We're starting with a kid-size humanoid robot that plays soccer by itself. We'll sell it ready to play to university teams that want to write game software, not spend a year building legs. We'll build about four a year, and the first ones have to be with users this season. It must walk and turn on artificial grass, find the ball even right at its feet, kick it, and get up without help after a fall on any side. It also lifts the ball for a throw-in: a size 1 ball, 133 mm across, with 0.15 kg on each hand. A hard kick puts about 110 N into the foot.

The league allows 40 to 90 cm, but the teams' flight cases take 75 cm at most, head up. Keep it under 8 kg, because a helper snatches it off the pitch with one hand, and whatever they grab it by must take 200 N. We need half an hour of play on a charge and a fresh battery in within a minute, without tools. The teams' chargers are for 14.8 V packs. A helper must be able to cut all motion while the computer stays up, and a broken leg must be swapped within ten minutes. Their software runs on an x86 board, 102 mm square, 12 V and 25 W, so build around that. Team colours change between games.

A small metalworking shop will make the parts. There's no money for moulds or special dies, and one fitter puts each robot together with hand tools. Aim for 15,000 euros a robot in parts and labour.

# The design

## What the pitch asks of the joints

I budget 6.3 kg for the robot, but leads, plugs and several hundred screws could bring it to 7 kg, so I size the joints for the higher figure. Take 3.8 kg for the upper body and 1.6 kg for a leg.

Standing on one leg loads the hip sideways with (3.8 × 0.05 + 1.6 × 0.10) × 9.81 = 3.4 N m; I take 3.6. In a deep crouch the knees stand about 100 mm ahead of the load, so each needs 5.5 × 9.81 × 0.10 / 2 = 2.7 N m. To get up, each arm pushes with perhaps a quarter of the weight: 17 N at 136 mm is 2.3 N m at the elbow.

## Twenty axes and no waist

Each leg gets six axes. Without hip yaw the robot could only turn by skidding its feet, and grass grips them. Each arm gets three. A straight arm without an elbow would need 17 × 0.281 = 4.8 N m at the shoulder for the same push. Pan and tilt carry the camera, and tilt reaches 90° down for a ball at the feet.

Roll and pitch cross at one point in both hip and ankle. Stacking them instead adds at least a 40 mm servo case at each place. The robot would grow from 641 to about 720 mm, which still fits the flight case but raises the mass and uses most of the room.

## Bought servos, bolted straight to the links

Four robots a year don't pay for a gearbox of our own. Smart servos bring motor, reduction, encoder and driver in one case. They have no continuous rating, so I allow a third of stall for the changing loads of a game.

- **Large, 10 N m stall, 55 rpm:** hip roll and pitch, knees and ankles. A third is 3.3 N m.
- **Medium, 7.3 N m, 78 rpm:** arms and hip yaw. A third is 2.4 N m, too little for the knee. It isn't shown to be enough for the elbow: a push on the ring's tip takes 17 × 0.167 = 2.8 N m.
- **Small, 3.1 N m:** neck, where 0.2 kg at 50 mm needs only 0.1 N m.

A medium servo with a 1.5:1 belt would match the large one at 11 N m and 52 rpm. It would also add pulleys and a tensioner to ten joints, all fitted by one person.

Hip roll is the tight one, because 3.6 N m is over its third. In a long stand the controller leans the torso about 9° over the standing leg, which should leave 3.0 N m. That is still over the fifth of stall, 2.0 N m, advised for unbroken duty, so the stand must also be kept short.

## Hanging a leg under the pelvis

Hip yaw can be held from one side only, so the servo's own shaft would see the leg's full bending: 3.6 N m standing and 10 N m at the roll servo's peak. A 25 × 41 × 8 mm crossed roller bearing takes it instead, and bears 63 N m of tilt. A chosen steel shim keeps end load off the servo shaft.

Below it, a 6 mm milled bridge sits in 1.5 mm grooves across two fork arms. The groove flanks carry the roll torque: 10,000 / (1.5 × 12² × 2/3) is about 70 MPa, easy for 6061-T6. The leg slides sideways onto the bridge and is held by four M3 screws and one latched plug, which is what makes a pitch-side swap possible.

## Feet for grass

Four turned acetal cleats stand 150 mm apart lengthwise and 74 mm across, each under a load cell, so the controller knows where the weight is. A set screw over each cell is meant to touch at 240 N on the cleat. The plate is 164 × 92 mm; with the hips 100 mm apart, that leaves 8 mm between the feet.

The right foot has a printed PETG kick plate 32 mm high. With 110 N at its top edge, the 3 mm flange sees 110 × 32 / (73 × 3² / 6) = 32 MPa at its screw line without gussets, too near PETG's strength for repeated blows, so I add four. A static 110 N would need 110 × 0.136 = 15 N m at the knee and 110 × 0.276 = 30 N m at the hip, and both stall at 10. The leg's inertia has to carry this short blow.

## Packing the torso

The computer sets the chest: 102 mm square between side plates 130 mm apart. Computer, 42 mm power board and 44 mm pack in one row need 188 mm, and the chest has 181. So the pack lies across a bay under the shelf, which also keeps its mass low. It slides out to the right from a printed sleeve behind one strap, and its plug is on the back.

Half an hour at an estimated 110 W takes 55 Wh. A 14.8 V, 5 Ah pack holds 74 Wh; a 4 Ah one would have to give up 93% of its charge.

Servos and computer have separate rails. A rocker on top switches the computer. A second one, 21 × 15 mm, would be too small to strike in a hurry, so a 40 mm latching palm button cuts the servos; a turn releases it. It stands on the left of the 43 mm deep switch panel, lower than the handle's bar and about 18 mm beside the neck's lead, and its body ends 20 mm over the computer's plugs. The power board also shuts both off under 12.7 V, or over 58 °C at the pack.

## Somewhere to grab it

An 11 mm aluminium bar spans 136 mm behind the shoulders. With 200 N at its middle it sees 6,800 / 131 = 52 MPa. Each ear passes 100 N to three M2.5 screws, the worst of which takes 97 N, or 29 MPa. Four M3 screws join chest and shelf; even one alone would see only 40 MPa.

## Plates, folds and a few milled pieces

At this volume the shape has to come from a drawing file, not a tool. The main flat torso plates are laser-cut 3 mm 6061-T6, and limb plates are routed, with 2 mm inside corners for a small cutter, then anodised. Folded covers are 2 mm 5052, which takes a tight bend without cracking. Milling is kept for the hip and ankle pieces that set axes or seat bearings. Guards, pack sleeve and kick plate are printed PETG. Moulded shells would look smoother, but there is no mould money.

Folded shoulder and neck forks can't hold a servo's width closely. They are made 0.5 mm wider than the servo, and a shim chosen at assembly fills the gap.

## Leads that move with the legs

Leads cross the joints in the open, with slack loops at hips, knees, ankles, shoulders and neck. A leg's 5 mm lead needs 175 mm from the hip pitch plug to its tie on the thigh; I expect bends of about 16 mm radius at full flexion. Each limb's power pair runs past its servos, so a small servo plug feeds only its own servo.

## Putting it together

The fitter builds the pelvis first, then the shelf with its electronics, side walls, covers, neck and head. Legs and arms are built aside; the legs go on next, then the battery, and the arms last. The computer's plugs come out once the switch panel is off.

## Check against the brief

- **Height, 40 to 75 cm:** met, 641 mm straight with the head up.
- **Under 8 kg:** met on estimate, 6.3 to 7 kg; to be weighed.
- **Walking and turning on grass, getting up:** to be tested. Hip roll is over its allowance in a long stand on one leg, upright or leaning, and the elbows can go over theirs in getting up. Before release, the longest stand has to be worked out from the servo's heating, and the get-up motion must keep the elbows under 2.4 N m, or they need large servos.
- **Ball at the feet:** the tilt range covers it; finding the ball is to be tested.
- **Falls:** to be tested. Head guards, foot rims and the handle take the knocks, but the servos have no seals or hard stops, and joint limits exist only in software. Stops, and protection from dirt and wet, have to be designed before release.
- **Throw-in, 0.15 kg a hand:** met by working. The hands stand 161 mm apart and close on the ball with 4° of inward roll; a level arm needs about 1 N m of its 2.4. The grip is to be tested.
- **Kick, 110 N:** not shown yet. The kick plate's stress with gussets, under repeated blows, and the share of the blow that reaches the servo gears have to be worked out; then shock in the gears is to be tested.
- **200 N lift:** met by working, 52 MPa at worst in the bar, whose 6061-T6 yields at about 240.
- **Half an hour:** met on estimate, 55 of 74 Wh; to be tested.
- **14.8 V charger, x86 board:** met; a 60 W converter supplies the 12 V.
- **Battery in a minute:** no tools needed; to be timed. About 0.1 m of the pack's own lead lies ahead of the main fuse. A fall could crush it, or the unfused balance lead, and set the pack alight, so protection at the pack is missed. Every pack, spares included, must get a fuse in its plus lead and a small one in each balance wire, close to the cells, and the socket keeps its own in case a team plugs in a plain pack; the room for them in the bay has to be worked out. The model that follows doesn't have the fuses at the pack yet, and no robot may go to a team before they are in.
- **Cutting motion:** met by the palm button, which a helper can strike with one hand while the other holds the robot by its bar. There are no brakes, so the robot sinks.
- **Leg swap in ten minutes:** four screws and a plug; to be timed.
- **Team colours:** met; felt markers peel off hook-and-loop tape.
- **No moulds or dies:** met; the felt needs only simple forms.
- **Hand tools:** met. The clinch nuts and the four small idler bearings need a press, so the metalworking shop presses them in before delivery. The two shoulder thrust rings have to suit a measured gap, so the shop turns them in graded thicknesses from which the fitter chooses; that costs a few spare rings.
- **First robots this season:** not shown; delivery times for servos and shop work have to be asked.
- **15,000 euros:** not costed; parts, shop work and the fitter's hours have to be priced. Stock servos, large ones only where torque demands them, and plate parts without tooling serve it.

design.py (build123d, millimetres) builds the pieces and their assembly, and ends with product, the parts list, where each made piece names the folder of its shop programs. Its other words: bodies: what moves as one, the first standing still; joins: how the copies of a body hold; joints: a tree, each at 0 in the pose drawn; cables: drawn only; order: each copy with the way it comes from, and how far; show: about six seconds of the product at work; bends: pressed aside as the other moves; yearly: how many are made in a year; spec: the ratings, loads, sizes and flows of such a product; drives: what moves each axis; tools: tool points with their payload; balances: it walks, flies, swims or balances; tolerances: datums, sizes and fits that matter, by piece. Part 1 of 4:

FILE: design.py
"""Kid-size soccer humanoid with twenty servo axes. It faces -x, and its left side is -y."""

import math
from collections import defaultdict, namedtuple

from build123d import *


# ---------------------------------------------------------------- Skeleton
ANKLE_Z = 61  # ankle axes over the ground
SHIN = 135
THIGH = 140
HIP_Y = 50  # each leg from the middle
SHOULDER_X, SHOULDER_Z = -9, 181  # torso sizes count from the middle between the hips
SHOULDER_OUT, SHOULDER_DROP = 36, 16  # roll axis from the face of the pitch horn
UPPER_ARM = 145
FOREARM = 136  # elbow to the middle of the ring
NECK_X = -61
NECK_RISE = 26  # tilt axis over the pan horn

ANKLE_BEND, KNEE_BEND, HIP_BEND = 6, 10.5, 7
ARM_SWING = -3
HEAD_PAN, HEAD_TILT = -24, 72

# ---------------------------------------------------------------- Stock and screws
PLATE = 3  # flat plates, 6061
SHEET = 2  # bent and light plates
BEND_R = 2
CORNER_R = 2  # inside corners of routed plates
CLEARANCE = {2: 2.4, 2.5: 2.9, 3: 3.4, 4: 4.5}  # ISO 273, medium
CLOSE_HOLE = 2.7  # ISO 273, fine, for M2.5
PITCH = {2: 0.4, 2.5: 0.45, 3: 0.5, 4: 0.7}
TAP_DRILL = {2: 1.6, 2.5: 2.05, 3: 2.5, 4: 3.3}
SINK_D = {2: 4.5, 2.5: 5.6, 3: 6.7}  # heads of ISO 10642
THREAD_DEPTH, TAP_RUN_OUT = 8, 2  # blind tapped holes
LEAD_IN, WIDE_LEAD_IN = 0.3, 0.6
SHEET_PLAY = 0.2  # of a bent cover over or between the side plates
FORK_SHIM = 0.5  # a bent fork is so much wider than its servo; a shim of 0.2 to 0.8, chosen at assembly, fills the gap
CLINCH_HOLE, CLINCH_D, CLINCH_H, CLINCH_SHANK = 4.2, 6.3, 1.5, 0.9  # self-clinching nuts, M2.5 and M3

# ---------------------------------------------------------------- Servos: faces of the Dynamixel MX-106, MX-64 and MX-28
Servo = namedtuple("Servo", "name width nose tail flange horn circle thread side rows end_x end_y panel_w panel_end socket")
LARGE = Servo("Large servo", 40.2, 15, 50.1, 20, 28, 22, 2.5, 17.3, (4, -18, -40), 11, -45.3, 27, 41.5, 29)
MEDIUM = LARGE._replace(name="Medium servo", nose=13, tail=48.1, flange=17.5)
SMALL = Servo("Small servo", 35.6, 11, 39.6, 14.5, 22, 16, 2, 15, (-8, -30), 8.5, -36.8, 23, 33.3, 20)
PANEL_H = 3  # raised panel on both flange faces
HORN_RISE, HORN_T = 6, 5  # face of horn and idler over the flange; the disc
PILOT_D, PILOT_H = 10, 2.5
PILOT_HOLE = PILOT_D + 0.2
SHAFT_D, SHAFT_IN = 8, 6
RAIL_T, CASE_THREAD = 6, 5.5  # the flanges, and the M2.5 nuts in them
WAIST, END_WAIST = 4.5, 4  # the case between the flanges is so much smaller
BOSS_D, BOSS_H, BOSS_BORE, BOSS_BORE_H = 8, 1.7, 6, 1.2  # seat of the idler set, with the bore that centres its hub
WINDOW_GAP = 0.3
PLUG_L, PLUG_W, PLUG_IN = 13, 10, 4  # a four-pin bus plug lies flat in its servo's header; both are one block here

# ---------------------------------------------------------------- Idlers and yaw bearing
IDLER_HUB_D, IDLER_HUB_SINK, IDLER_HUB_T = 10.4, 0.2, 1.25  # head of a bought idler set's hub
IDLER_BORE, IDLER_OD, IDLER_B, IDLER_RING = 8, 16, 5, 10.6  # shielded ball bearing 688-2Z, in front of each roll axis
IDLER_T, IDLER_GAP, IDLER_RELIEF_D, IDLER_RELIEF = 7, 0.5, 14, 0.5
STUB_D, STUB_L = IDLER_BORE - 0.02, IDLER_GAP + IDLER_B - 0.2  # the inner ring floats along this axle, so the fork loads neither bearing endwise
SEAT_PRESS = 0.012  # of the idler bearing's outer ring, which turns
YAW_BORE, YAW_OD, YAW_B = 25, 41, 8  # crossed roller bearing 2508, without play: it bears 63 N m of tilt, and the hip gives 10
YAW_PITCH, YAW_ROLLER, YAW_RING_GAP = 32.7, 3, 0.5
YAW_CLAMP = 0.1  # seat and spigot are so much shorter than the rings, so that the screws clamp both rings
YAW_CLEAR_D = 36  # floor and retainer touch the outer ring only
RETAINER_W, RETAINER_LIP, RETAINER_SINK = 48, 1.5, 1.5
RETAINER_SCREWS = [(x, k * y) for x, y in ((-21, 12.5), (14.5, 19.5), (21, 12.5)) for k in (-1, 1)]
HUB_D, HUB_SINK, HUB_PLAY = 33, 1, 0.04
HUB_SLIDE, HUB_SHOULDER_D, HUB_FLUTE = 0.01, 30, 4  # the horn's screws pass the inner ring in flutes of the spigot
YAW_SHIM, YAW_SHIM_D = 1, 29  # between inner ring and horn; it is chosen to the measured gap, so that the servo's shaft is free of end load
THRUST_PLAY = 0.03  # the ring is chosen to the measured gap from graded thicknesses, and bears once the shoulder has tilted 0.1 degree
THRUST_D, THRUST_T, THRUST_BORE = 38, HORN_RISE - PLATE - THRUST_PLAY, MEDIUM.horn + 0.2

# ---------------------------------------------------------------- Hip and ankle blocks, from the crossing of their axes
ROLL_X = 55.5  # middle of the roll servo
FORK_T, FORK_R, FORK_REACH, FORK_SCREW = 5, 14, 33, 10
IDLER_BLOCK_X = -26
FORK_PILOT = PILOT_D + 0.1
FORK_FRONT = IDLER_BLOCK_X - IDLER_GAP - IDLER_T  # inner face of the front arm
FORK_REAR = ROLL_X - LARGE.flange - HORN_RISE - FORK_T  # inner face of the rear arm
BRIDGE_T, BRIDGE_W = 6, 38
BRIDGE_SINK_D, BRIDGE_SINK = 5, 3
GROOVE, GROOVE_LIP, GROOVE_PLAY = 1.5, 2.5, 0.05  # each end of the bridge sits in a groove across a fork arm, whose flanks take the roll torque
CHEEK_T = 4  # of the angles and the idler block
CHEEK_PLAY = 0.1  # of the idler block over the servo
CHEEK_EDGE = 14.4  # they stay outside horn and panel
ANGLE_ARM, ANGLE_LUG = 6, 4
ANGLE_Z, ANGLE_ROW = (LARGE.rows[1] + LARGE.rows[2]) / 2, (LARGE.rows[1] - LARGE.rows[2]) / 2
IDLER_BLOCK_TOP, IDLER_BLOCK_LOW = 8, -22
IDLER_BLOCK_WEB = -IDLER_BLOCK_X - LARGE.width / 2 - WINDOW_GAP
SINK_W, SINK_L, SINK_H, SINK_FINS = 20, 24, 10, 8  # heat sink

# ---------------------------------------------------------------- Legs
LEG_Y = LARGE.flange + HORN_RISE  # inner face of thigh and shin plates
LINK_R = 15
KNEE_TILT = 10  # the knee servo points so far above square to the thigh
KNEE_TAIL, KNEE_W = 51, 42
TIE_D = 8
THIGH_TIES = [(-22, -68), (-14, -100)]
SHIN_TIES = [(-9, 104), (9, 104)]
SHIN_W, SHIN_WIDEST = 34, 45
THIGH_WINDOWS = [[(-18, -20), (-22, -55), (-2, -20)], [(4, -22), (-18, -59), (-6, -59)], [(-26, -76), (-28.5, -103), (-9, -76)]]
SHIN_WINDOWS = [[(-7, 119), (0, 107), (7, 119)], [(-10, 95), (0, 64), (10, 95)]]
FELT = 1
THIGH_MARKER_AT, THIGH_MARKER_LEAN, THIGH_MARKER_H, THIGH_MARKER_W = (-31.5, -59), 7.5, 48, 32
SHIN_MARKER_Z, SHIN_MARKER_H, SHIN_MARKER_W = 54, 48, 38

# ---------------------------------------------------------------- Feet
FOOT_FRONT, FOOT_REAR, FOOT_W = -85, 79, 92
FOOT_MID = (FOOT_FRONT + FOOT_REAR) / 2
FOOT_TOP = ANKLE_Z - FORK_REACH
CELL_L, CELL_W, CELL_T = 47, 12, 6
CELL_END, CELL_HOLES = 4, (32, 39)  # from the cleat's screw
CLEAT_X, CLEAT_Y = 75, 37  # from the middle of the foot
CLEAT_H = FOOT_TOP - PLATE - SHEET - CELL_T
CLEAT_D, CLEAT_TIP, CLEAT_NECK, CLEAT_NECK_H, CLEAT_BORE, CLEAT_GRIP = 12, 9.5, 7.5, 3, 6, 5
STOP_X, STOP_L, STOP_GAP = 4.5, 4, 0.3  # overload stop: a set screw over each cell's free end, set to touch at 240 N on the cleat
GUARD_H, GUARD_WALL, GUARD_TAB = 10, 2.4, 3
SKIRT_L, SKIRT_H = 26, 3  # the rim is deeper beside its seam
GUARD_SCREWS = [(10, -38), (10, 38), (74, -20), (74, 20)]  # from the middle of the foot
TOE_T, TOE_FLANGE, TOE_FOOT_T = 5, 15, 3
TOE_H, KICK_H = 20, 32  # the right foot has the taller plate
TOE_SCREWS = [(-74.5, y) for y in (-29, -8, 8, 29)]
FOOT_BOARD_X, FOOT_BOARD_L, FOOT_BOARD_W, FOOT_BOARD_HOLE = -54.5, 29, 84, 24
FOOT_BUS_SOCKET = (8, 0)  # on the board

# ---------------------------------------------------------------- Torso
FLOOR_Z = 52  # underside of the pelvis floor
FLOOR_TOP = FLOOR_Z + PLATE
SEAT_T, CAP_T = YAW_SHIM + HORN_RISE - PLATE, 5  # under and over a yaw servo
YAW_Z = FLOOR_TOP + SEAT_T + MEDIUM.flange
SHELF_Z = YAW_Z + MEDIUM.flange + CAP_T
SHELF_TOP = SHELF_Z + PLATE
BAY_FRONT, BAY_REAR, BAY_W, BAY_NOSE_W = -82, 84, 148, 56
BAY_FRONT_FLANGE, BAY_REAR_FLANGE = 14, 12.5
BAY_FRONT_SCREWS = [(-74, -18), (-74, 18)]
BAY_REAR_SCREWS = [(76.5, y) for y in (-51.5, 0, 51.5)]
SEAT_NOSE, SEAT_TAIL, CAP_NOSE, CAP_TAIL = 18, 50, -2, 58
CAP_SCREWS = [(-12, -54), (12, -54), (27.5, -14)]  # from the yaw axis; driven from below, so that the pelvis comes off the closed chest
HEAD_HOLE = 5.5  # room in the shelf for the heads of the yaw servos' screws
SIDE_Y = 65  # inner face of the side plates
SIDE_OUT = SIDE_Y + PLATE
COVER_Y, PANEL_Y = SIDE_OUT + SHEET_PLAY / 2 + SHEET, SIDE_Y - SHEET_PLAY / 2  # outer faces of the flanges of front and rear plate, and of the switch panel
CHEST_X, BACK_X = -88, 97
CHEST_TOP, SIDE_TOP, BACK_TOP, BACK_LOW = 180, 202, 174, 112
POST = 10  # square bar
FRONT_POST_X, REAR_POST_X = -75.5, 79
CHEST_SCREWS = [114 + 14.5 * k for k in range(5)]
CHEST_FLANGE, CHEST_TAB, CHEST_CREST = 17, 20, 190
BACK_SCREW_X, BACK_SCREWS, BACK_FLANGE, BACK_FLANGE_LOW = 89, (140, 170), 11.5, 136
EAR_SCREWS = [(43, 173.5), (REAR_POST_X, 175), (REAR_POST_X, 146)]
HANDLE_X, HANDLE_Z, HANDLE_D = 114, 221, 11
CROSS_AT, CROSS_W, CROSS_H, CROSS_BAR = (-35.5, 133), 55, 37, 4.5
WINDOWS_X, WINDOW_Z, WINDOW_W, WINDOW_H = (15.5, 50), 128, 24.5, 21
PAD, PAD_T, PADS = 22, 2, [(31, 185, 45), (78.5, 123, 27)]  # x, z and turn
BACK_PAD_Y, BACK_PAD_Z = 54, 159
CHEST_MARKER_W, CHEST_MARKER_T = 132, 2
DECK_W, DECK_REAR, DECK_LOW = 60, -1, 178
DECK_BLOCK_W, DECK_BLOCK_H, DECK_BLOCK_L = 8, 6, 52
DECK_Z = SHOULDER_Z + MEDIUM.side + DECK_BLOCK_H / 2  # underside
DECK_BLOCK_Y = SIDE_Y - 2 * MEDIUM.flange - DECK_BLOCK_W / 2
DECK_SCREWS_X = (SHOULDER_X - 29, SHOULDER_X - 7)
CREST_SCREWS, CREST_Z = (-20, 0, 20), 185
DECK_SLOT_X = -12
PAN_Z = DECK_Z - SMALL.flange
PANEL_FRONT, PANEL_REAR, PANEL_TOP, PANEL_LOW = 9, 52, 197, 168
PANEL_SCREW = (30, 185)
SWITCH_AT, PALM_AT = (21, 34), (30.5, -30)  # the computer's rocker, and the palm button that cuts the servos
FAN_Z, FAN_VENT = 145, 35
DRIVER_HOLE = 6  # under the yaw caps' screws

# ---------------------------------------------------------------- Electrics
PACK_VOLTS = 14.8
BOARD_T, STANDOFF_H, STACK_H = 1.6, 6, 70
BOARD_POST, COMPUTER_POST = 8, 30  # the computer's plugs pull out over the power board's tallest parts
COMPUTER_X, COMPUTER_W, COMPUTER_HOLES = -18, 102, (95, 90)
BOARD_X, BOARD_L, BOARD_W = 71, 42, 100  # power board, and the bus board over it
BOARD_HOLES_X, BOARD_HOLES_Y = (55, 77.5), 45
LOW_BOARD_Z, COMPUTER_Z = SHELF_TOP + BOARD_POST, SHELF_TOP + COMPUTER_POST
BUS_BOARD_Z = LOW_BOARD_Z + BOARD_T + STACK_H
BUS_SOCKETS = [(14, y) for y in (-32, -16, 0, 16, 32)]  # left leg, left arm, neck, right arm, right leg
SOCKET_L, SOCKET_W, SOCKET_H, SOCKET_WALL, SOCKET_OFFSET = 12.4, 4.9, 6, 0.6, 0.65  # Molex 5267, four pins; its body stands beside its pins
BOARD_PLUG_UP = 3  # Molex 5264, over its socket
USB_PORTS, USB_ROWS, JACK_AT, PORTS_H, FAN_HEADER = (-9, 9, 27), (3.8, 11.2), (-27, 7.5), 15, (35, 44)  # on the computer
BOOT_L, BOOT_H = 12, 8  # angled plugs
PLUG_WAY = [(13, 0, 0), (0, 0, 15), (-15, 0, 0), (0, 0, 60)]  # out of its port, over the ports, and up in front of the bus board
BATTERY_X, BATTERY_W, BATTERY_L, BATTERY_H = 47, 44, 136, 36
STRAP_W, STRAP_T = 20, 1.5
BATTERY_Y = SIDE_OUT + PLATE - STRAP_T - BATTERY_L / 2  # its right end lies on the strap
BATTERY_NOSE, BATTERY_LEAD_AT = 9, (62, -60)  # the leads leave the slanted end of the pack, and go down through the floor
LOOP_AT, LOOP_R = (81, 51), 22  # their loop hangs clear over the sweep of the hip roll servo; it is one arc
FOAM_T, FOAM_W, FOAM_L, FOAM_SQUEEZE = 3, 40, 90, 0.5  # the pad presses the pack up against the tray's roof
TRAY_BASE, TRAY_WALL, TRAY_PLAY, TRAY_CORNER = 3, 2, 0.5, 2
TRAY_HOLE, TRAY_NOTCH = 7.5, 24  # in its roof, over the screws; at its mouth, for finger and thumb
TRAY_STOP = 5  # its left end wall, which takes the pack in a side fall
TRAY_END = BATTERY_Y - BATTERY_L / 2 - TRAY_STOP
TRAY_SCREWS = [(BATTERY_X, y) for y in (-8, 48)]
BATTERY_Z = FLOOR_TOP + TRAY_BASE + FOAM_T - FOAM_SQUEEZE
LEAD_SLOT_X, LEAD_SLOT_Y, AIR_SLOT_X, PACK_SLOT_AT = 15, 49, -32, (57, -46)
SHELF_SLOT, FLOOR_SLOT, DECK_SLOT = (16, 28, 3), (24, 38, 5), (12, 28, 3)  # length, width and corner of the openings for leads; an XT60, 15.5 x 8.1, passes each grommet
GROMMET_WALL = 1
THERMISTOR_AT, THERMISTOR_L, THERMISTOR_W = (36, -54), 12, 16
TIE_W, TIE_T, TIE_LEAD = 3.6, 1, 6.5  # cable ties; from a thigh's cross-tie to the lead on it
THIGH_TIE_Y = 4  # the thigh's cable tie sits so far outward, which gives the hip's loop room to turn inside the inner plate
# Each leg's loom ends at the hip in a latched plug: Molex Mini-Fit Jr, six circuits, panel housing 5559 and plug 5557
HIP_SOCKET_Y, HIP_SOCKET_L, HIP_SOCKET_W, HIP_SOCKET_H, HIP_SOCKET_OUT = 11, 15.8, 11.6, 24, 9
HIP_PLUG_L, HIP_PLUG_W, HIP_PLUG_H, HIP_PLUG_IN = 13.8, 9.6, 19.6, 9.6
HIP_LATCH_W, HIP_CATCH, HIP_BARB, HIP_CUT_PLAY = 3.4, 1.4, 0.7, 0.3
HIP_SLOT, HIP_PLATE_W, HIP_PLATE_EAR, HIP_PLATE_SCREWS = (20, 40, 3), 46, 4.5, [(-15, 0), (15, 0)]
# The pack's inlet, on the bay's rear wall. From the middle of the socket's mouth, x runs to the right, y up, and z out from the wall
INLET_AT, INLET_LEFT, INLET_RIGHT, INLET_H, INLET_T = (BAY_REAR, -57, 76), -16, 20, 32, 14
INLET_WALL, INLET_PLAY, INLET_RELIEF, INLET_SEAT = 2, 0.2, 0.5, 19  # above its seat it stands clear of shelf and post
INLET_SCREWS = [(-12, 11), (12, 11)]
SNOUT_W, SNOUT_T, SNOUT_TOP, SPINE_TOP = 8.5, 5, 42, 50  # the snout's bore leads the pair past the plates' edges; it is tied to the spine above
FEED_LEAD = 4.2  # a flat 14 AWG pair in glass-fibre sleeve
# Plugs on the boards: x and y on the board, and the height at which the lead leaves
POWER_PLUGS = {"battery": (7, -34.5, 16), "servo switch": (-16.5, -26, 7), "computer switch": (-16.5, -35.5, 7), "thermistor": (15.5, -45.5, 6), "converter": (-15, -13.5, 9),
               "left arm": (-8, 10.2, 12), "left leg": (-8, 18.5, 16), "right leg": (-8, 28, 16), "right arm": (-8, 36.3, 12), "neck": (-7.3, 45, 9)}
BUS_PLUGS = {"neck": (-5, -34, 9), "usb": (-13, 33, 6)}
CELL_PLUGS = [(-10, y, 6) for y in (-35, -12, 12, 35)]

# ---------------------------------------------------------------- Arms
ARM_Y = MEDIUM.flange + HORN_RISE  # faces of horn and idler
SHOULDER_BEND_R, SHOULDER_LOW, SHOULDER_ROOT, SHOULDER_TOP = 4, -19, 13, 19
ARM_TUBE_L, ARM_TUBE_WALL, ARM_TUBE_SCREW = 30, 3, 8  # four screws a plate
ARM_PLATE_TOP = 36.5
ARM_MARKER_TOP, ARM_MARKER_H, ARM_MARKER_W = 27, 73, 47
FOREARM_W, FOREARM_SLOT, FOREARM_SLOT_FROM, FOREARM_SLOT_TO = 28, 18, 20, 102
ELBOW_SLOT = 8
RING_D, RING_W, RING_BOSS = 62, 5, 3.8
SPACER_D = 6
RING_SPACERS = [(RING_BOSS - RING_D / 2, -FOREARM), (RING_D / 2 - RING_BOSS, -FOREARM), (0, RING_BOSS - RING_D / 2 - FOREARM)]

# ---------------------------------------------------------------- Head, from the tilt axis, as it stands upright
NECK_W, NECK_HOLE = 24, 6
NECK_Y = SMALL.flange + HORN_RISE
CAMERA_W, CAMERA_Z, CAMERA_FRONT, CAMERA_REAR = 2 * SMALL.flange, 55.5, -3, 17  # the lens lies behind the bumpers
LENS_D, LENS_L = 26, 10  # CS mount
CAMERA_SCREWS = [(CAMERA_FRONT + 4, CAMERA_Z + k * 8) for k in (-1, 1)]
HEAD_ROOT, HEAD_TOP = 26.5, 71
BUMPER_FROM, BUMPER_TO, BUMPER_X, BUMPER_W, BUMPER_H, BUMPER_RIBS = 41, 72, -5, 24, 11, 11

# ---------------------------------------------------------------- Bought units, from their data sheets
FAN_S = 40  # side of the square frame
FAN_T = 10  # depth of the frame
FAN_P = 32  # pitch of the four screw holes
FAN_HOLE = 3.5  # screw hole
FAN_FL = 5  # thickness of each of the two flanges
FAN_BORE = 37.4  # air duct's inner diameter
FAN_HUB = 21  # rotor hub's diameter
FAN_BLADES = 7  # blades
FAN_ARMS = 3  # struts that hold the motor
FAN_ARM = 2  # depth of the struts
FAN_WIRE = 1.2  # lead's outer diameter
ROCKER_SWITCH_L = 21  # rim length, in front of the panel
ROCKER_SWITCH_W = 15  # rim width
ROCKER_SWITCH_RIM = 2  # rim thickness
ROCKER_SWITCH_CUT_L = 19.2  # cut-out length
ROCKER_SWITCH_CUT_W = 13  # cut-out width
ROCKER_SWITCH_PANEL_MIN = 0.8  # thinnest panel
ROCKER_SWITCH_PANEL_MAX = 2.5  # thickest panel
ROCKER_SWITCH_DEPTH = 12.5  # body depth behind the panel's front, without the tabs
ROCKER_SWITCH_TILT = 10  # tilt of the rocker to either side
ROCKER_SWITCH_TAB_W = 4.8  # width of the push-on tabs
ROCKER_SWITCH_TAB_L = 7.5  # length of the tabs
ROCKER_SWITCH_TABS = [[0, 0], [7, 0]]  # tabs' places, x and y
PALM_D, PALM_RISE, PALM_TOP, PALM_DEPTH = 40, 10, 22, 28  # palm button: head, its underside and top over the panel, and the body's end under the panel's face
PALM_THREAD, PALM_HOLE, PALM_COLLAR_D, PALM_COLLAR, PALM_NUT_D, PALM_NUT_T = 16, 16.2, 22, 2, 20, 3
STANDOFF_M = 3  # both threads, major diameter
STANDOFF_PITCH = 0.5  # thread pitch
SHORT_STUD, LONG_STUD = 4, 6  # stud lengths
STANDOFF_AF = 5.5  # width across flats
STANDOFF_DEPTH, POST_DEPTH = 5, 8  # female thread depth of a standoff with a stud, and of one without
CONVERTER_W, CONVERTER_H, CONVERTER_L, CONVERTER_SCREWS = 50, 30, 38, [(-16, 0), (16, 0)]
MONITOR_W, MONITOR_T, MONITOR_H, MONITOR_AT = 22, 8, 34, (108, -66, 34)
PIN_PITCH, MONITOR_PLUG_X = 2.5, 5  # the five-pin balance plug leaves four of its nine pins bare
DISPLAY_T, DISPLAY_H, DISPLAY_Z, DIGITS, DIGIT_PITCH = 6, 14, -18, 3, 6.4
BATTERY_PLUG_T, BATTERY_PLUG_W, BATTERY_PLUG_H = 10, 18, 9  # XT60 plug in its boot
XT60_W, XT60_T, XT60_IN, XT60_PITCH, XT60_CUP_D, XT60_CUP = 13.5, 6, 7.5, 7.2, 4.3, 3
XT60_BODY_W, XT60_BODY_T, XT60_BODY_H = 16, 8.2, 15  # the panel socket
XT60_FLANGE_W, XT60_FLANGE_T, XT60_FLANGE_H, XT60_FLANGE_AT = 27, 12, 3, 3
HOLDER_L, HOLDER_W = 16, 12
FUSE_W, FUSE_T, FUSE_H, FUSE_BLADE_W, FUSE_BLADE_T, FUSE_BLADE_L = 10.9, 3.8, 8.8, 2.8, 0.8, 7.5  # MINI blade fuse, ISO 8820-3
ADAPTER_L, ADAPTER_W, ADAPTER_T, ADAPTER_AT, ADAPTER_LEAN = 28, 14, 8, (94, 202), 40

UP = (Align.CENTER, Align.CENTER, Align.MIN)
DOWN = (Align.CENTER, Align.CENTER, Align.MAX)


# ================================================================ Sketches and features that many pieces share
def at(origin=(0, 0, 0), z=(0, 0, 1), y=None):
    """A frame by its z axis; its y axis points up unless it is given."""
    z = Vector(z)
    y = y if y is not None else (0, 1, 0) if z.Z else (0, 0, 1)
    return Plane(origin, Vector(y).cross(z), z).location


def turned(points, angle, origin=(0, 0)):
    c, s = math.cos(math.radians(angle)), math.sin(math.radians(angle))
    return [(origin[0] + x * c - y * s, origin[1] + x * s + y * c) for x, y in points]


def belt(*wheels):
    """The outline that a belt takes round circles (x, y, r), counter-clockwise; a negative radius is a hollow."""
    spans = []
    for (x0, y0, r0), (x1, y1, r1) in zip(wheels, wheels[1:] + wheels[:1]):
        a = math.atan2(y1 - y0, x1 - x0) - math.asin((r1 - r0) / math.hypot(x1 - x0, y1 - y0))
        out = Vector(math.sin(a), -math.cos(a))
        spans.append((Vector(x0, y0) + out * r0, Vector(x1, y1) + out * r1))
    edges = []
    for (start, end), (onward, _) in zip(spans, spans[1:] + spans[:1]):
        edges.append(Edge.make_line(start, end))
        if (onward - end).length > 1e-6:
            edges.append(Edge.make_tangent_arc(end, end - start, onward))
    return Face(Wire(edges))


def rounded(corners, r=CORNER_R):
    """A polygon, counter-clockwise, with its corners rounded; a third number is that corner's own radius."""
    wheels = []
    for before, corner, after in zip(corners[-1:] + corners[:-1], corners, corners[1:] + corners[:1]):
        here, radius = Vector(corner[:2]), corner[2] if len(corner) > 2 else r
        a, b = (Vector(before[:2]) - here).normalized(), (Vector(after[:2]) - here).normalized()
        centre = here + (a + b).normalized() * (radius / math.sin(math.radians(a.get_angle(b)) / 2))
        wheels.append((centre.X, centre.Y, math.copysign(radius, b.cross(a).Z)))
    return belt(*wheels)


def both_halves(corners):
    """The corners of a right half, from the bottom up, and their mirror images."""
    return corners + [(-c[0], *c[1:]) for c in reversed(corners)]


def channel(width, legs, t=SHEET, r=BEND_R):
    """Section of a bent U: its web lies on y = 0, and the sizes are outside."""
    w = width / 2
    return rounded([(-w, 0, r + t), (w, 0, r + t), (w, legs, 0), (w - t, legs, 0), (w - t, t, r), (t - w, t, r), (t - w, legs, 0), (-w, legs, 0)])


def angle(along_x, along_y, t=SHEET, r=BEND_R):
    """Section of a bent L with its outer corner at the origin."""
    return rounded([(0, 0, r + t), (along_x, 0, 0), (along_x, t, 0), (t, t, r), (t, along_y, 0), (0, along_y, 0)])


def bolt_circle(servo, slotted=False):
    """The eight screws of a horn; a slot toward +y takes the place of one."""
    return [turned([(0, servo.circle / 2)], 45 * k)[0] for k in range(slotted, 8)]


def case_holes(servo, rows, end=True):
    """The last rows of flange holes, and the two at the tail."""
    return [(k * servo.side, y) for y in servo.rows[-rows:] for k in (-1, 1)] + [(k * servo.end_x, servo.end_y) for k in (-1, 1) if end]


def servo_window(servo):
    """Room for a servo's horn and raised panel."""
    with BuildSketch() as window:
        Circle(servo.horn / 2 + 2 * WINDOW_GAP)
        RectangleRounded(servo.panel_w + 2 * WINDOW_GAP, servo.panel_end + WINDOW_GAP, 3 + WINDOW_GAP, align=(Align.CENTER, Align.MAX))
    return window.sketch


def holes(face, points, thread, d=None):
    with Locations(face), Locations(*points):
        Hole((d or CLEARANCE[thread]) / 2)


def sunk_holes(face, points, thread, depth=None):
    with Locations(face), Locations(*points):
        CounterSinkHole(CLEARANCE[thread] / 2, SINK_D[thread] / 2, depth, counter_sink_angle=90)


def tapped_holes(face, points, thread, through=None):
    """Through a wall of the given thickness, or else blind."""
    with Locations(face), Locations(*points):
        Cylinder(thread / 2, through or THREAD_DEPTH, align=DOWN, mode=Mode.SUBTRACT)
        if not through:
            Cylinder(TAP_DRILL[thread] / 2, THREAD_DEPTH + TAP_RUN_OUT, align=DOWN, mode=Mode.SUBTRACT)


def clinch_holes(face, points):
    with Locations(face), Locations(*points):
        Hole(CLINCH_HOLE / 2, SHEET)


def top(z):
    return Location((0, 0, z))


def lathe_section(*points):
    """Half section (radius, z) of a round piece."""
    return Plane.XZ * Face(Wire.make_polygon(points))


def mirrored(part):
    with BuildPart() as other:
        add(part)
        mirror(about=Plane.YZ, mode=Mode.REPLACE)
    return other.part


# ================================================================ Torso
def bay_outline():
    with BuildSketch() as outline:
        add(rounded([(BAY_FRONT, -BAY_NOSE_W / 2), (-CAP_TAIL, -BAY_W / 2), (BAY_REAR, -BAY_W / 2), (BAY_REAR, BAY_W / 2), (-CAP_TAIL, BAY_W / 2), (BAY_FRONT, BAY_NOSE_W / 2)]))
        with Locations((BATTERY_X, SIDE_OUT + PLATE / 2)):  # for the strap
            SlotOverall(STRAP_W + 2 * PLATE, PLATE, mode=Mode.SUBTRACT)
    return outline.sketch


def yaw_holes(rows, side):
    return turned(case_holes(MEDIUM, rows), -90, (0, side * HIP_Y))


def cap_screws(side):
    return [(y, side * (HIP_Y - x)) for x, y in CAP_SCREWS]


RETAINER_TIES = [(MEDIUM.rows[1], k * MEDIUM.side) for k in (-1, 1)]  # these screws go on into the servo, so that its case moves with the bearing
COMPUTER_SCREWS = [(COMPUTER_X + i * COMPUTER_HOLES[0] / 2, k * COMPUTER_HOLES[1] / 2) for i in (-1, 1) for k in (-1, 1)]
BOARD_SCREWS = [(x, k * BOARD_HOLES_Y) for x in BOARD_HOLES_X for k in (-1, 1)]
REAR_POSTS = [(REAR_POST_X, k * (SIDE_Y - POST / 2)) for k in (-1, 1)]
SHOULDER_SCREWS = turned(case_holes(MEDIUM, 2), -90, (SHOULDER_X, SHOULDER_Z))
FAN_SCREWS = [(i * FAN_P / 2, k * FAN_P / 2) for i in (-1, 1) for k in (-1, 1)]


def make_pelvis_floor():
    with BuildPart() as floor:
        with BuildSketch():
            add(bay_outline())
            with Locations((0, -HIP_Y), (0, HIP_Y)):
                Circle(YAW_CLEAR_D / 2, mode=Mode.SUBTRACT)
            with Locations((AIR_SLOT_X, 0), PACK_SLOT_AT):  # for air, and for the fingers that draw the pack's plug down
                RectangleRounded(*FLOOR_SLOT, mode=Mode.SUBTRACT)
            RectangleRounded(*HIP_SLOT, mode=Mode.SUBTRACT)  # round the legs' sockets
            with Locations(*cap_screws(-1), *cap_screws(1)):
                Circle(DRIVER_HOLE / 2, mode=Mode.SUBTRACT)
        extrude(amount=PLATE)
        for side in (-1, 1):
            sunk_holes(Pos(0, side * HIP_Y, PLATE), RETAINER_SCREWS, 2.5)
            holes(top(PLATE), yaw_holes(2, side), 2.5)
        holes(top(PLATE), BAY_FRONT_SCREWS + BAY_REAR_SCREWS, 3)
        tapped_holes(top(PLATE), TRAY_SCREWS + HIP_PLATE_SCREWS, 3, PLATE)
    return floor.part


HIP_SOCKETS = [Location((0, k * HIP_SOCKET_Y), 90) for k in (-1, 1)]  # the latches face forward, where a thumb reaches them


def make_hip_socket_plate():
    x, y, ear = HIP_SLOT[0] / 2, HIP_PLATE_W / 2, HIP_PLATE_SCREWS[1][0] + HIP_PLATE_EAR
    with BuildPart() as plate:
        with BuildSketch():
            add(rounded(both_halves([(x, -y), (ear, -HIP_PLATE_EAR), (ear, HIP_PLATE_EAR), (x, y)]), 3))
            with Locations(*HIP_SOCKETS):  # panel cut-outs of the Mini-Fit Jr housing, with a notch for its catch
                Rectangle(HIP_SOCKET_L + HIP_CUT_PLAY, HIP_SOCKET_W + HIP_CUT_PLAY, mode=Mode.SUBTRACT)
                with Locations((0, HIP_SOCKET_W / 2)):
                    Rectangle(HIP_LATCH_W + 2 * HIP_CUT_PLAY, 2 * (HIP_CATCH + HIP_CUT_PLAY), mode=Mode.SUBTRACT)
        extrude(amount=SHEET)
        holes(top(SHEET), HIP_PLATE_SCREWS, 3)
    return plate.part


def make_shelf():
    with BuildPart() as shelf:
        with BuildSketch():
            add(bay_outline())
            with Locations((LEAD_SLOT_X, -LEAD_SLOT_Y), (LEAD_SLOT_X, LEAD_SLOT_Y)):  # for the legs' leads
                RectangleRounded(*SHELF_SLOT, mode=Mode.SUBTRACT)
            with Locations((COMPUTER_X - 5, 0)):  # air for the computer
                RectangleRounded(76, 36, 6, mode=Mode.SUBTRACT)
            with Locations(*yaw_holes(2, -1), *yaw_holes(2, 1)):
                Circle(HEAD_HOLE / 2, mode=Mode.SUBTRACT)
        extrude(amount=PLATE)
        holes(top(PLATE), BAY_FRONT_SCREWS + BAY_REAR_SCREWS, 3)
        sunk_holes(at(z=(0, 0, -1), y=(0, -1, 0)), REAR_POSTS + COMPUTER_SCREWS + BOARD_SCREWS, 3)  # nothing stands out over the pack
        tapped_holes(top(PLATE), cap_screws(-1) + cap_screws(1), 3, PLATE)
    return shelf.part


def make_yaw_seat():
    with BuildPart() as seat:
        with BuildSketch():
            with Locations((0, (SEAT_NOSE - SEAT_TAIL) / 2)):
                RectangleRounded(RETAINER_W, SEAT_NOSE + SEAT_TAIL, CORNER_R)
            add(servo_window(MEDIUM), mode=Mode.SUBTRACT)
        extrude(amount=SEAT_T)
        holes(top(SEAT_T), case_holes(MEDIUM, 2), 2.5)
    return seat.part


def make_yaw_cap():
    """It lies round the servo's raised panel; its ear points to the middle of the robot, so it is turned over for the other hip."""
    half, notch, end = RETAINER_W / 2, MEDIUM.panel_w / 2 + WINDOW_GAP, -MEDIUM.panel_end - WINDOW_GAP
    ear_x, ear_y = CAP_SCREWS[2]
    with BuildPart() as cap:
        extrude(rounded([(-half, -CAP_TAIL), (half, -CAP_TAIL), (half, ear_y - 11, 4), (ear_x + 4, ear_y - 3), (ear_x + 4, CAP_NOSE), (notch, CAP_NOSE),
                         (notch, end, 3 + WINDOW_GAP), (-notch, end, 3 + WINDOW_GAP), (-notch, CAP_NOSE), (-half, CAP_NOSE)]), amount=CAP_T)
        holes(top(CAP_T), case_holes(MEDIUM, 2), 2.5)
        holes(top(CAP_T), CAP_SCREWS, 3)
    return cap.part


YAW_SEAT = YAW_B - YAW_CLAMP
RETAINER_T = YAW_SEAT + RETAINER_LIP


def make_yaw_retainer():
    """Its lip draws the bearing's outer ring up against the floor."""
    seat = YAW_OD / 2
    with BuildPart() as retainer:
        with BuildSketch():
            RectangleRounded(RETAINER_W, RETAINER_W, 4)
            Circle(YAW_CLEAR_D / 2, mode=Mode.SUBTRACT)
        extrude(amount=-RETAINER_T)
        Cylinder(seat, YAW_SEAT, align=DOWN, mode=Mode.SUBTRACT)  # seat of the 2508 bearing
        Cone(seat, seat + LEAD_IN, LEAD_IN, align=DOWN, mode=Mode.SUBTRACT)
        tapped_holes(top(0), RETAINER_SCREWS, 2.5, RETAINER_T)
        with Locations(at((0, 0, -RETAINER_T), (0, 0, -1), (0, -1, 0))), Locations(*RETAINER_TIES):
            CounterBoreHole(CLEARANCE[2.5] / 2, BRIDGE_SINK_D / 2, RETAINER_SINK)
    return retainer.part


def bay_wall(width, flange, screws):
    """The web lies on z = 0, x runs from floor to shelf, and screws are (y, z)."""
    height = SHELF_Z - FLOOR_TOP
    with BuildPart() as wall:
        extrude(Plane.XZ * channel(height, flange), amount=width / 2, both=True)
        for k in (-1, 1):
            for y, z in screws:
                clinch_holes(at((k * height / 2, y, z), (k, 0, 0)), [(0, 0)])
    return wall.part


def make_bay_front_wall():
    with BuildPart() as wall:
        add(bay_wall(BAY_NOSE_W, BAY_FRONT_FLANGE, [(y, x - BAY_FRONT) for x, y in BAY_FRONT_SCREWS]))
        sunk_holes(at(z=(0, 0, -1)), turned(CONVERTER_SCREWS, 90), 3, SHEET)
    return wall.part


def make_bay_rear_wall():
    with BuildPart() as wall:
        add(bay_wall(BAY_W, BAY_REAR_FLANGE, [(y, BAY_REAR - x) for x, y in BAY_REAR_SCREWS]))
        clinch_holes(top(SHEET), [(INLET_AT[2] + y - (FLOOR_TOP + SHELF_Z) / 2, INLET_AT[1] + x) for x, y in INLET_SCREWS])
    return wall.part


def make_left_side_plate():
    front, rear = CHEST_X + SHEET + BEND_R, BACK_X - SHEET - BEND_R
    w, h = CROSS_W / 2, CROSS_H / 2
    dx, dy = (CROSS_BAR / 2 * math.hypot(w, h) / size for size in (h, w))
    with BuildPart() as plate:
        with BuildSketch():
            add(rounded([(front, SHELF_TOP), (REAR_POST_X, SHELF_TOP), (REAR_POST_X, BACK_LOW), (rear, BACK_LOW), (rear, BACK_TOP), (88, BACK_TOP),
                         (33, SIDE_TOP), (-52, SIDE_TOP), (-77, CHEST_TOP), (front, CHEST_TOP)]))
            with Locations(Location((SHOULDER_X, SHOULDER_Z), -90)):
                add(servo_window(MEDIUM), mode=Mode.SUBTRACT)
            with Locations(*[(x, WINDOW_Z) for x in WINDOWS_X]):
                RectangleRounded(WINDOW_W, WINDOW_H, CORNER_R, mode=Mode.SUBTRACT)
            with Locations(Location(CROSS_AT, 0), Location(CROSS_AT, 180)):  # four triangles leave the X; their corners are round
                add(rounded([(dx, 0), (w, dy - h), (w, h - dy)], 1.6), mode=Mode.SUBTRACT)
                add(rounded([(0, dy), (w - dx, h), (dx - w, h)], 1.6), mode=Mode.SUBTRACT)
        extrude(amount=PLATE)
        sunk_holes(top(PLATE), SHOULDER_SCREWS + [PANEL_SCREW], 2.5)
        holes(top(PLATE), [(FRONT_POST_X, z) for z in CHEST_SCREWS], 3)
        holes(top(PLATE), EAR_SCREWS, 2.5)
        tapped_holes(top(PLATE), [(BACK_SCREW_X, z) for z in BACK_SCREWS], 2.5, PLATE)
    return plate.part


def make_right_side_plate():
    return mirrored(make_left_side_plate())


def make_left_handle_ear():
    with BuildPart() as ear:
        with BuildSketch():
            add(belt((*EAR_SCREWS[0], 4.5), (62, 158, -6), (*EAR_SCREWS[2], 5), (94, 170, -10), (HANDLE_X, HANDLE_Z, HANDLE_D / 2)))
        extrude(amount=PLATE)
        sunk_holes(top(PLATE), EAR_SCREWS, 2.5)
        holes(top(PLATE), [(HANDLE_X, HANDLE_Z)], 4)
    return ear.part


def make_right_handle_ear():
    return mirrored(make_left_handle_ear())


def tie_rod(d, length, thread):
    with BuildPart() as rod:
        Cylinder(d / 2, length)
        chamfer(rod.edges().filter_by(GeomType.CIRCLE), LEAD_IN)
        for k in (-1, 1):
            tapped_holes(at((0, 0, k * length / 2), (0, 0, k)), [(0, 0)], thread)
    return rod.part


def make_handle_bar():
    return tie_rod(HANDLE_D, 2 * SIDE_OUT, 4)


def make_front_post():
    low = CHEST_SCREWS[0] - POST / 2
    with BuildPart() as post:
        with Locations((0, low, 0)):
            Box(POST, CHEST_SCREWS[-1] + POST / 2 - low, POST, align=(Align.CENTER, Align.MIN, Align.MAX))
        tapped_holes(top(0), [(0, z) for z in CHEST_SCREWS], 3, POST)
    return post.part


def make_rear_post():
    with BuildPart() as post:
        with Locations((0, SHELF_TOP, 0)):
            Box(POST, EAR_SCREWS[1][1] + POST / 2 - SHELF_TOP, POST, align=(Align.CENTER, Align.MIN, Align.MAX))
        tapped_holes(top(0), [(0, z) for _, z in EAR_SCREWS[1:]], 2.5, POST)
        tapped_holes(at((0, SHELF_TOP, -POST / 2), (0, -1, 0)), [(0, 0)], 3)
    return post.part


def make_front_plate():
    """Its outer face lies on z = 0, and y is the height in the torso."""
    low, half = SHELF_TOP + SHEET + BEND_R, COVER_Y
    with BuildPart() as plate:
        extrude(Plane.XZ.offset(-low) * channel(2 * half, CHEST_FLANGE), amount=CHEST_TOP - low, dir=(0, 1, 0))
        extrude(rounded(both_halves([(DECK_W / 2, CHEST_TOP, 0), (DECK_W / 2, CHEST_CREST, 3)])), amount=SHEET)
        extrude(Plane((0, SHELF_TOP, 0), (0, 1, 0), (1, 0, 0)) * angle(low - SHELF_TOP + 1, CHEST_TAB), amount=BAY_NOSE_W / 2, both=True)  # foot on the shelf
        holes(at((half, 0, FRONT_POST_X - CHEST_X), (1, 0, 0), (0, 1, 0)), [(0, z) for z in CHEST_SCREWS], 3)
        holes(top(SHEET), [(y, CREST_Z) for y in CREST_SCREWS], 3)
        holes(at((0, SHELF_TOP, 0), (0, -1, 0)), [(y, x - CHEST_X) for x, y in BAY_FRONT_SCREWS], 3)
    return plate.part


def make_rear_plate():
    half = COVER_Y
    with BuildPart() as plate:
        extrude(Plane.XZ.offset(-BACK_FLANGE_LOW) * channel(2 * half, BACK_FLANGE), amount=BACK_TOP - BACK_FLANGE_LOW, dir=(0, 1, 0))
        extrude(rounded(both_halves([(SIDE_Y - 6, BACK_LOW), (half - SHEET - BEND_R, BACK_FLANGE_LOW, 0)])), amount=SHEET)
        with Locations((0, FAN_Z, SHEET)):
            Hole(FAN_VENT / 2)
        clinch_holes(Pos(0, FAN_Z, SHEET), FAN_SCREWS)
        holes(at((half, 0, BACK_X - BACK_SCREW_X), (1, 0, 0), (0, 1, 0)), [(0, z) for z in BACK_SCREWS], 2.5)
    return plate.part


DECK_SCREWS = [(x, k * DECK_BLOCK_Y) for x in DECK_SCREWS_X for k in (-1, 1)]
PAN_SCREWS = turned(case_holes(SMALL, 2), 90, (NECK_X, 0))


def make_neck_deck():
    """Its top lies on z = 0, and z points down into the torso."""
    front, face = CHEST_X + SHEET, DECK_Z + SHEET
    with BuildPart() as deck:
        extrude(Plane.XZ * Pos(front, 0) * angle(DECK_REAR - front, face - DECK_LOW), amount=DECK_W / 2, both=True)
        with BuildSketch():
            with Locations(Location((NECK_X, 0), 90)):
                add(servo_window(SMALL))
            with Locations((DECK_SLOT_X, 0)):  # for the head's leads
                RectangleRounded(*DECK_SLOT)
        extrude(amount=SHEET, mode=Mode.SUBTRACT)
        holes(top(SHEET), PAN_SCREWS + DECK_SCREWS, 2.5)
        clinch_holes(at((front, 0, face - CREST_Z), (-1, 0, 0)), [(y, 0) for y in CREST_SCREWS])
    return deck.part


def make_deck_block():
    middle = SHOULDER_X + MEDIUM.rows[1]
    with BuildPart() as block:
        Box(DECK_BLOCK_L, DECK_BLOCK_W, DECK_BLOCK_H)
        holes(at(z=(0, -1, 0)), [(y - MEDIUM.rows[1], 0) for y in MEDIUM.rows], 2.5)
        tapped_holes(top(DECK_BLOCK_H / 2), [(x - middle, 0) for x in DECK_SCREWS_X], 2.5, DECK_BLOCK_H)
    return block.part


def make_switch_panel():
    """Its top lies on z = 0, and z points down into the torso."""
    with BuildPart() as panel:
        extrude(Plane.YZ.offset(PANEL_FRONT) * channel(2 * PANEL_Y, PANEL_TOP - PANEL_LOW), amount=PANEL_REAR - PANEL_FRONT, dir=(1, 0, 0))
        with Locations((SWITCH_AT[0], -SWITCH_AT[1], 0)):
            Box(ROCKER_SWITCH_CUT_W, ROCKER_SWITCH_CUT_L + 0.2, SHEET, align=UP, mode=Mode.SUBTRACT)
        with Locations((PALM_AT[0], -PALM_AT[1], 0)):
            Cylinder(PALM_HOLE / 2, SHEET, align=UP, mode=Mode.SUBTRACT)
        for k in (-1, 1):
            for x, z in (PANEL_SCREW, EAR_SCREWS[0]):
                clinch_holes(at((x, k * PANEL_Y, PANEL_TOP - z), (0, k, 0)), [(0, 0)])
    return panel.part


def patch(length, width, thickness):
    with BuildPart() as piece:
        with BuildSketch():
            RectangleRounded(length, width, 1)
        extrude(amount=thickness)
    return piece.part


def make_side_pad():
    return patch(PAD, PAD, PAD_T)


def make_battery_pad():
    return patch(FOAM_W, FOAM_L, FOAM_T)

def make_battery_tray():
    """A sleeve that stands on the floor at z = 0, open to the right. In a fall the pack bears on its smooth walls and roof, and meets no metal."""
    inner, roof = BATTERY_W / 2 + TRAY_PLAY, BATTERY_Z + BATTERY_H - FLOOR_TOP
    outer, high, length = inner + TRAY_WALL, roof + TRAY_WALL, TRAY_STOP + BATTERY_L - PLATE
    end = Plane.XZ.offset(-TRAY_END) * Pos(BATTERY_X, 0)
    with BuildPart() as tray:
        extrude(end * rounded(both_halves([(outer, 0, 0), (outer, high, TRAY_CORNER + TRAY_WALL)])), amount=length, dir=(0, 1, 0))
        extrude(end * top(-TRAY_STOP) * rounded(both_halves([(inner, TRAY_BASE, 0), (inner, roof, TRAY_CORNER)])), amount=length, dir=(0, 1, 0), mode=Mode.SUBTRACT)
        chamfer(tray.faces().sort_by(Axis.Y)[-1].inner_wires()[0].edges(), 1)
        with Locations(at((BATTERY_X, TRAY_END + length, high / 2), (1, 0, 0))):
            Hole(TRAY_NOTCH / 2)
        x, y = (size / 2 + GROMMET_WALL + WINDOW_GAP for size in FLOOR_SLOT[:2])  # both windows end in a gable, as the tray is printed on end
        extrude(Pos(*PACK_SLOT_AT) * rounded([(-x, -y), (x, -y), (x, y), (0, y + x), (-x, y)], 0), amount=TRAY_BASE, mode=Mode.SUBTRACT)
        x, y, front = THERMISTOR_L / 2 + 1, THERMISTOR_W / 2 + 1, BATTERY_X - outer - THERMISTOR_AT[0]
        extrude(Pos(*THERMISTOR_AT, roof - TRAY_CORNER) * rounded([(front, -y), (x, -y), (x, y), (front, y + x - front)], 0), amount=TRAY_CORNER + TRAY_WALL, mode=Mode.SUBTRACT)
        with Locations(top(high)), Locations(*TRAY_SCREWS):
            Hole(TRAY_HOLE / 2, TRAY_WALL)
        sunk_holes(top(TRAY_BASE), TRAY_SCREWS, 3)
    return tray.part


XT60_Z, SPINE_Z = XT60_FLANGE_T / 2, INLET_RELIEF + INLET_WALL + SNOUT_T
HOLDER_AT = (INLET_RIGHT - INLET_WALL, XT60_BODY_H + XT60_CUP + HOLDER_W / 2, XT60_Z)


def make_inlet_housing():
    """It lies on the bay's wall at z = 0, and shuts socket and fuse holder into its pockets."""
    play, deep, half = INLET_PLAY, XT60_Z + XT60_BODY_T / 2 + INLET_PLAY, XT60_BODY_W / 2 + INLET_PLAY
    standing = (Align.CENTER, Align.MIN, Align.MIN)
    with BuildPart() as housing:
        extrude(rounded([(INLET_LEFT, 0), (INLET_RIGHT, 0), (INLET_RIGHT, INLET_H, 1.5), (INLET_LEFT, INLET_H, 6)], 3), amount=INLET_T)
        chamfer(housing.edges().group_by(Axis.Z)[-1], 1)
        with Locations((0, INLET_H)):
            Box(SNOUT_W + 2 * INLET_WALL, SNOUT_TOP - INLET_H, SPINE_Z + INLET_WALL, align=standing)
        with Locations((0, SNOUT_TOP, SPINE_Z)):
            Box(SNOUT_W, SPINE_TOP - SNOUT_TOP, INLET_WALL, align=standing)
        with Locations((0, SPINE_TOP - INLET_WALL, SPINE_Z)):  # its head keeps the tie on
            Box(SNOUT_W + 2 * TIE_T, INLET_WALL, INLET_WALL, align=standing)
        with Locations((0, INLET_SEAT)):
            Box(2 * INLET_RIGHT, SPINE_TOP, INLET_RELIEF, align=standing, mode=Mode.SUBTRACT)
        Box(2 * half, XT60_BODY_H + XT60_CUP, deep, align=standing, mode=Mode.SUBTRACT)  # for the XT60 panel socket
        with Locations((0, XT60_FLANGE_AT - play / 2)):
            Box(XT60_FLANGE_W + 2 * play, XT60_FLANGE_H + play, XT60_FLANGE_T + play, align=standing, mode=Mode.SUBTRACT)
        with Locations((HOLDER_AT[0] - HOLDER_L / 2, HOLDER_AT[1])):
            Box(HOLDER_L + 2 * play, HOLDER_W + 2 * play, deep, align=UP, mode=Mode.SUBTRACT)
        with Locations((INLET_RIGHT, HOLDER_AT[1])):  # the fuse pulls out to the right
            Box(2 * INLET_WALL, HOLDER_W + 2 * play, XT60_Z + FUSE_T / 2 + 2 * play, align=UP, mode=Mode.SUBTRACT)
        Box(2 * half, HOLDER_AT[1] + HOLDER_W / 2 + play, SPINE_Z, align=standing, mode=Mode.SUBTRACT)  # the pair's way
        with Locations((0, INLET_SEAT, SPINE_Z - SNOUT_T)):
            Box(SNOUT_W, SPINE_TOP, SNOUT_T, align=standing, mode=Mode.SUBTRACT)
        holes(top(INLET_T), INLET_SCREWS, 3)
    return housing.part


def make_chest_marker():
    return patch(CHEST_MARKER_W, CHEST_TOP - SHELF_TOP - SHEET - BEND_R, CHEST_MARKER_T)


def circuit_board(length, width, screws):
    with BuildPart() as board:
        with BuildSketch():
            RectangleRounded(length, width, CORNER_R)
            with Locations(*screws):
                Circle(3.2 / 2, mode=Mode.SUBTRACT)
        extrude(amount=BOARD_T)
    return board.part


STACK_HOLES = [(x - BOARD_X, y) for x, y in BOARD_SCREWS]
FOOT_BOARD_HOLES = [(0, -FOOT_BOARD_HOLE), (0, FOOT_BOARD_HOLE)]


def make_power_board():
    return circuit_board(BOARD_L, BOARD_W, STACK_HOLES)


def make_bus_board():
    return circuit_board(BOARD_L, BOARD_W, STACK_HOLES)


def make_foot_board():
    return circuit_board(FOOT_BOARD_L, FOOT_BOARD_W, FOOT_BOARD_HOLES)


# ================================================================ Idlers
def make_idler_disc():
    """A closed cup over the bearing, with the pilot and the bolt circle of a horn. Its outer face lies on z = 0."""
    r, pilot, bore, relief = LARGE.horn / 2, PILOT_D / 2, (IDLER_OD - SEAT_PRESS) / 2, IDLER_RELIEF_D / 2  # seat of the 688 bearing
    seat = IDLER_B - IDLER_T
    with BuildPart() as disc:
        revolve(lathe_section((0, seat + IDLER_RELIEF), (relief, seat + IDLER_RELIEF), (relief, seat), (bore, seat), (bore, LEAD_IN - IDLER_T), (bore + LEAD_IN, -IDLER_T),
                              (r - LEAD_IN, -IDLER_T), (r, LEAD_IN - IDLER_T), (r, 0), (pilot, 0), (pilot, PILOT_H - LEAD_IN), (pilot - LEAD_IN, PILOT_H), (0, PILOT_H)), Axis.Z)
        tapped_holes(top(0), bolt_circle(LARGE), 2.5, IDLER_T)
    return disc.part


def fork_shim(servo, slot):
    """It slides in between a fork's ear and the idler; its slot points to +y."""
    with BuildPart() as shim:
        with BuildSketch():
            Circle(servo.horn / 2)
            with Locations((0, servo.horn / 2)):
                SlotCenterToCenter(servo.horn, slot, rotation=90, mode=Mode.SUBTRACT)
        extrude(amount=FORK_SHIM)
        holes(top(FORK_SHIM), bolt_circle(servo, True), servo.thread)
    return shim.part


def make_shoulder_shim():
    return fork_shim(MEDIUM, ELBOW_SLOT)


def make_neck_shim():
    return fork_shim(SMALL, NECK_HOLE)


# ================================================================ Hips, legs and feet
HUB_L = FLOOR_Z - YAW_CLAMP - FORK_REACH - BRIDGE_T + HUB_SINK


def make_yaw_shim():
    with BuildPart() as shim:
        with BuildSketch():
            Circle(YAW_SHIM_D / 2)
            Circle(PILOT_HOLE / 2, mode=Mode.SUBTRACT)
        extrude(amount=YAW_SHIM)
        holes(top(YAW_SHIM), bolt_circle(MEDIUM), 2.5)
    return shim.part


def make_yaw_hub():
    """Its top lies on z = 0. Its shoulder draws the bearing's inner ring up against shim and horn, and its reamed bore centres the horn's pilot."""
    seat, shoulder, r, bore = (YAW_BORE - HUB_SLIDE) / 2, HUB_SHOULDER_D / 2, (HUB_D - HUB_PLAY) / 2, PILOT_D / 2
    with BuildPart() as hub:
        revolve(lathe_section((bore, -HUB_L), (r - LEAD_IN, -HUB_L), (r, LEAD_IN - HUB_L), (r, -RETAINER_T), (shoulder, -RETAINER_T), (shoulder, -YAW_SEAT),
                              (seat, -YAW_SEAT), (seat, -LEAD_IN), (seat - LEAD_IN, 0), (bore, 0)), Axis.Z)
        with Locations(*bolt_circle(MEDIUM)):
            CounterBoreHole(CLEARANCE[2.5] / 2, HUB_FLUTE / 2, YAW_SEAT)
    return hub.part


def make_hip_bridge():
    """Its underside lies on z = 0."""
    waist, front, rear, edge = HUB_D / 4, FORK_FRONT - GROOVE, FORK_REAR + GROOVE, FORK_R - WIDE_LEAD_IN
    near = [(front, -edge, 0), (front + WIDE_LEAD_IN, -FORK_R, 0), (-waist, -BRIDGE_W / 2, 20), (waist, -BRIDGE_W / 2, 20), (rear - WIDE_LEAD_IN, -FORK_R, 0), (rear, -edge, 0)]
    with BuildPart() as bridge:
        with BuildSketch():
            add(rounded(near + [(x, -y, r) for x, y, r in reversed(near)]))
            Circle(PILOT_HOLE / 2, mode=Mode.SUBTRACT)
        extrude(amount=BRIDGE_T)
        with Locations((0, 0, BRIDGE_T)):
            Cylinder(HUB_D / 2, HUB_SINK, align=DOWN, mode=Mode.SUBTRACT)  # register for the hub
        with Locations(at(z=(0, 0, -1))), Locations(*bolt_circle(MEDIUM)):
            CounterBoreHole(CLEARANCE[2.5] / 2, BRIDGE_SINK_D / 2, BRIDGE_SINK)
        for x, k in ((front, -1), (rear, 1)):
            tapped_holes(at((x, 0, BRIDGE_T / 2), (k, 0, 0)), [(-FORK_SCREW, 0), (FORK_SCREW, 0)], 3)
    return bridge.part


def fork_arm(length):
    with BuildPart() as arm:
        extrude(belt((0, 0, FORK_R), (FORK_R, length, 0), (-FORK_R, length, 0)), amount=FORK_T)
        with Locations((0, 0, FORK_T)):
            Hole(FORK_PILOT / 2)
        holes(top(FORK_T), bolt_circle(LARGE), 2.5)
    return arm.part


def groove_flank():
    """The lower flank of the groove for the bridge, from the groove's middle; it flares at both mouths."""
    y, x = -(BRIDGE_T + GROOVE_PLAY) / 2, FORK_R - 2
    return [(-FORK_R - 2, y - 2 * LEAD_IN), (-x, y), (x, y), (FORK_R + 2, y - 2 * LEAD_IN)]


def make_hip_fork_arm():
    middle = FORK_REACH + BRIDGE_T / 2
    with BuildPart() as arm:
        add(fork_arm(FORK_REACH + BRIDGE_T + GROOVE_LIP))
        extrude(Pos(0, middle, FORK_T) * rounded(groove_flank() + turned(groove_flank(), 180), 0), amount=-GROOVE, mode=Mode.SUBTRACT)
        holes(top(FORK_T), [(k * FORK_SCREW, middle) for k in (-1, 1)], 3)
    return arm.part


def make_ankle_fork_arm():
    with BuildPart() as arm:
        add(fork_arm(FORK_REACH))
        tapped_holes(at((0, FORK_REACH, FORK_T / 2), (0, 1, 0)), [(k * FORK_SCREW, 0) for k in (-1, 0, 1)], 2.5)
    return arm.part


def make_crossed_servo_angle():
    """It lies on the pitch servo's flange at z = 0; two lugs reach down to the roll servo's."""
    end, back = ROLL_X - LARGE.flange, LARGE.side + ANGLE_ARM / 2 + 1
    outer, inner = ANGLE_ROW + ANGLE_ARM / 2, ANGLE_ROW - ANGLE_ARM / 2
    with BuildPart() as piece:
        extrude(rounded([(CHEEK_EDGE, -outer), (end, -outer, 0), (end, -inner, 0), (back, -inner, 3.5), (back, inner, 3.5), (end, inner, 0), (end, outer, 0), (CHEEK_EDGE, outer)]), amount=CHEEK_T)
        with Locations((end - ANGLE_LUG / 2, -ANGLE_ROW, 0), (end - ANGLE_LUG / 2, ANGLE_ROW, 0)):
            Box(ANGLE_LUG, ANGLE_ARM, LARGE.flange - CHEEK_EDGE, align=DOWN)
        holes(top(CHEEK_T), [(LARGE.side, -ANGLE_ROW), (LARGE.side, ANGLE_ROW)], 2.5, CLOSE_HOLE)
        holes(at((end, 0, LARGE.side - LARGE.flange), (1, 0, 0)), [(-ANGLE_ROW, 0), (ANGLE_ROW, 0)], 2.5, CLOSE_HOLE)
    return piece.part
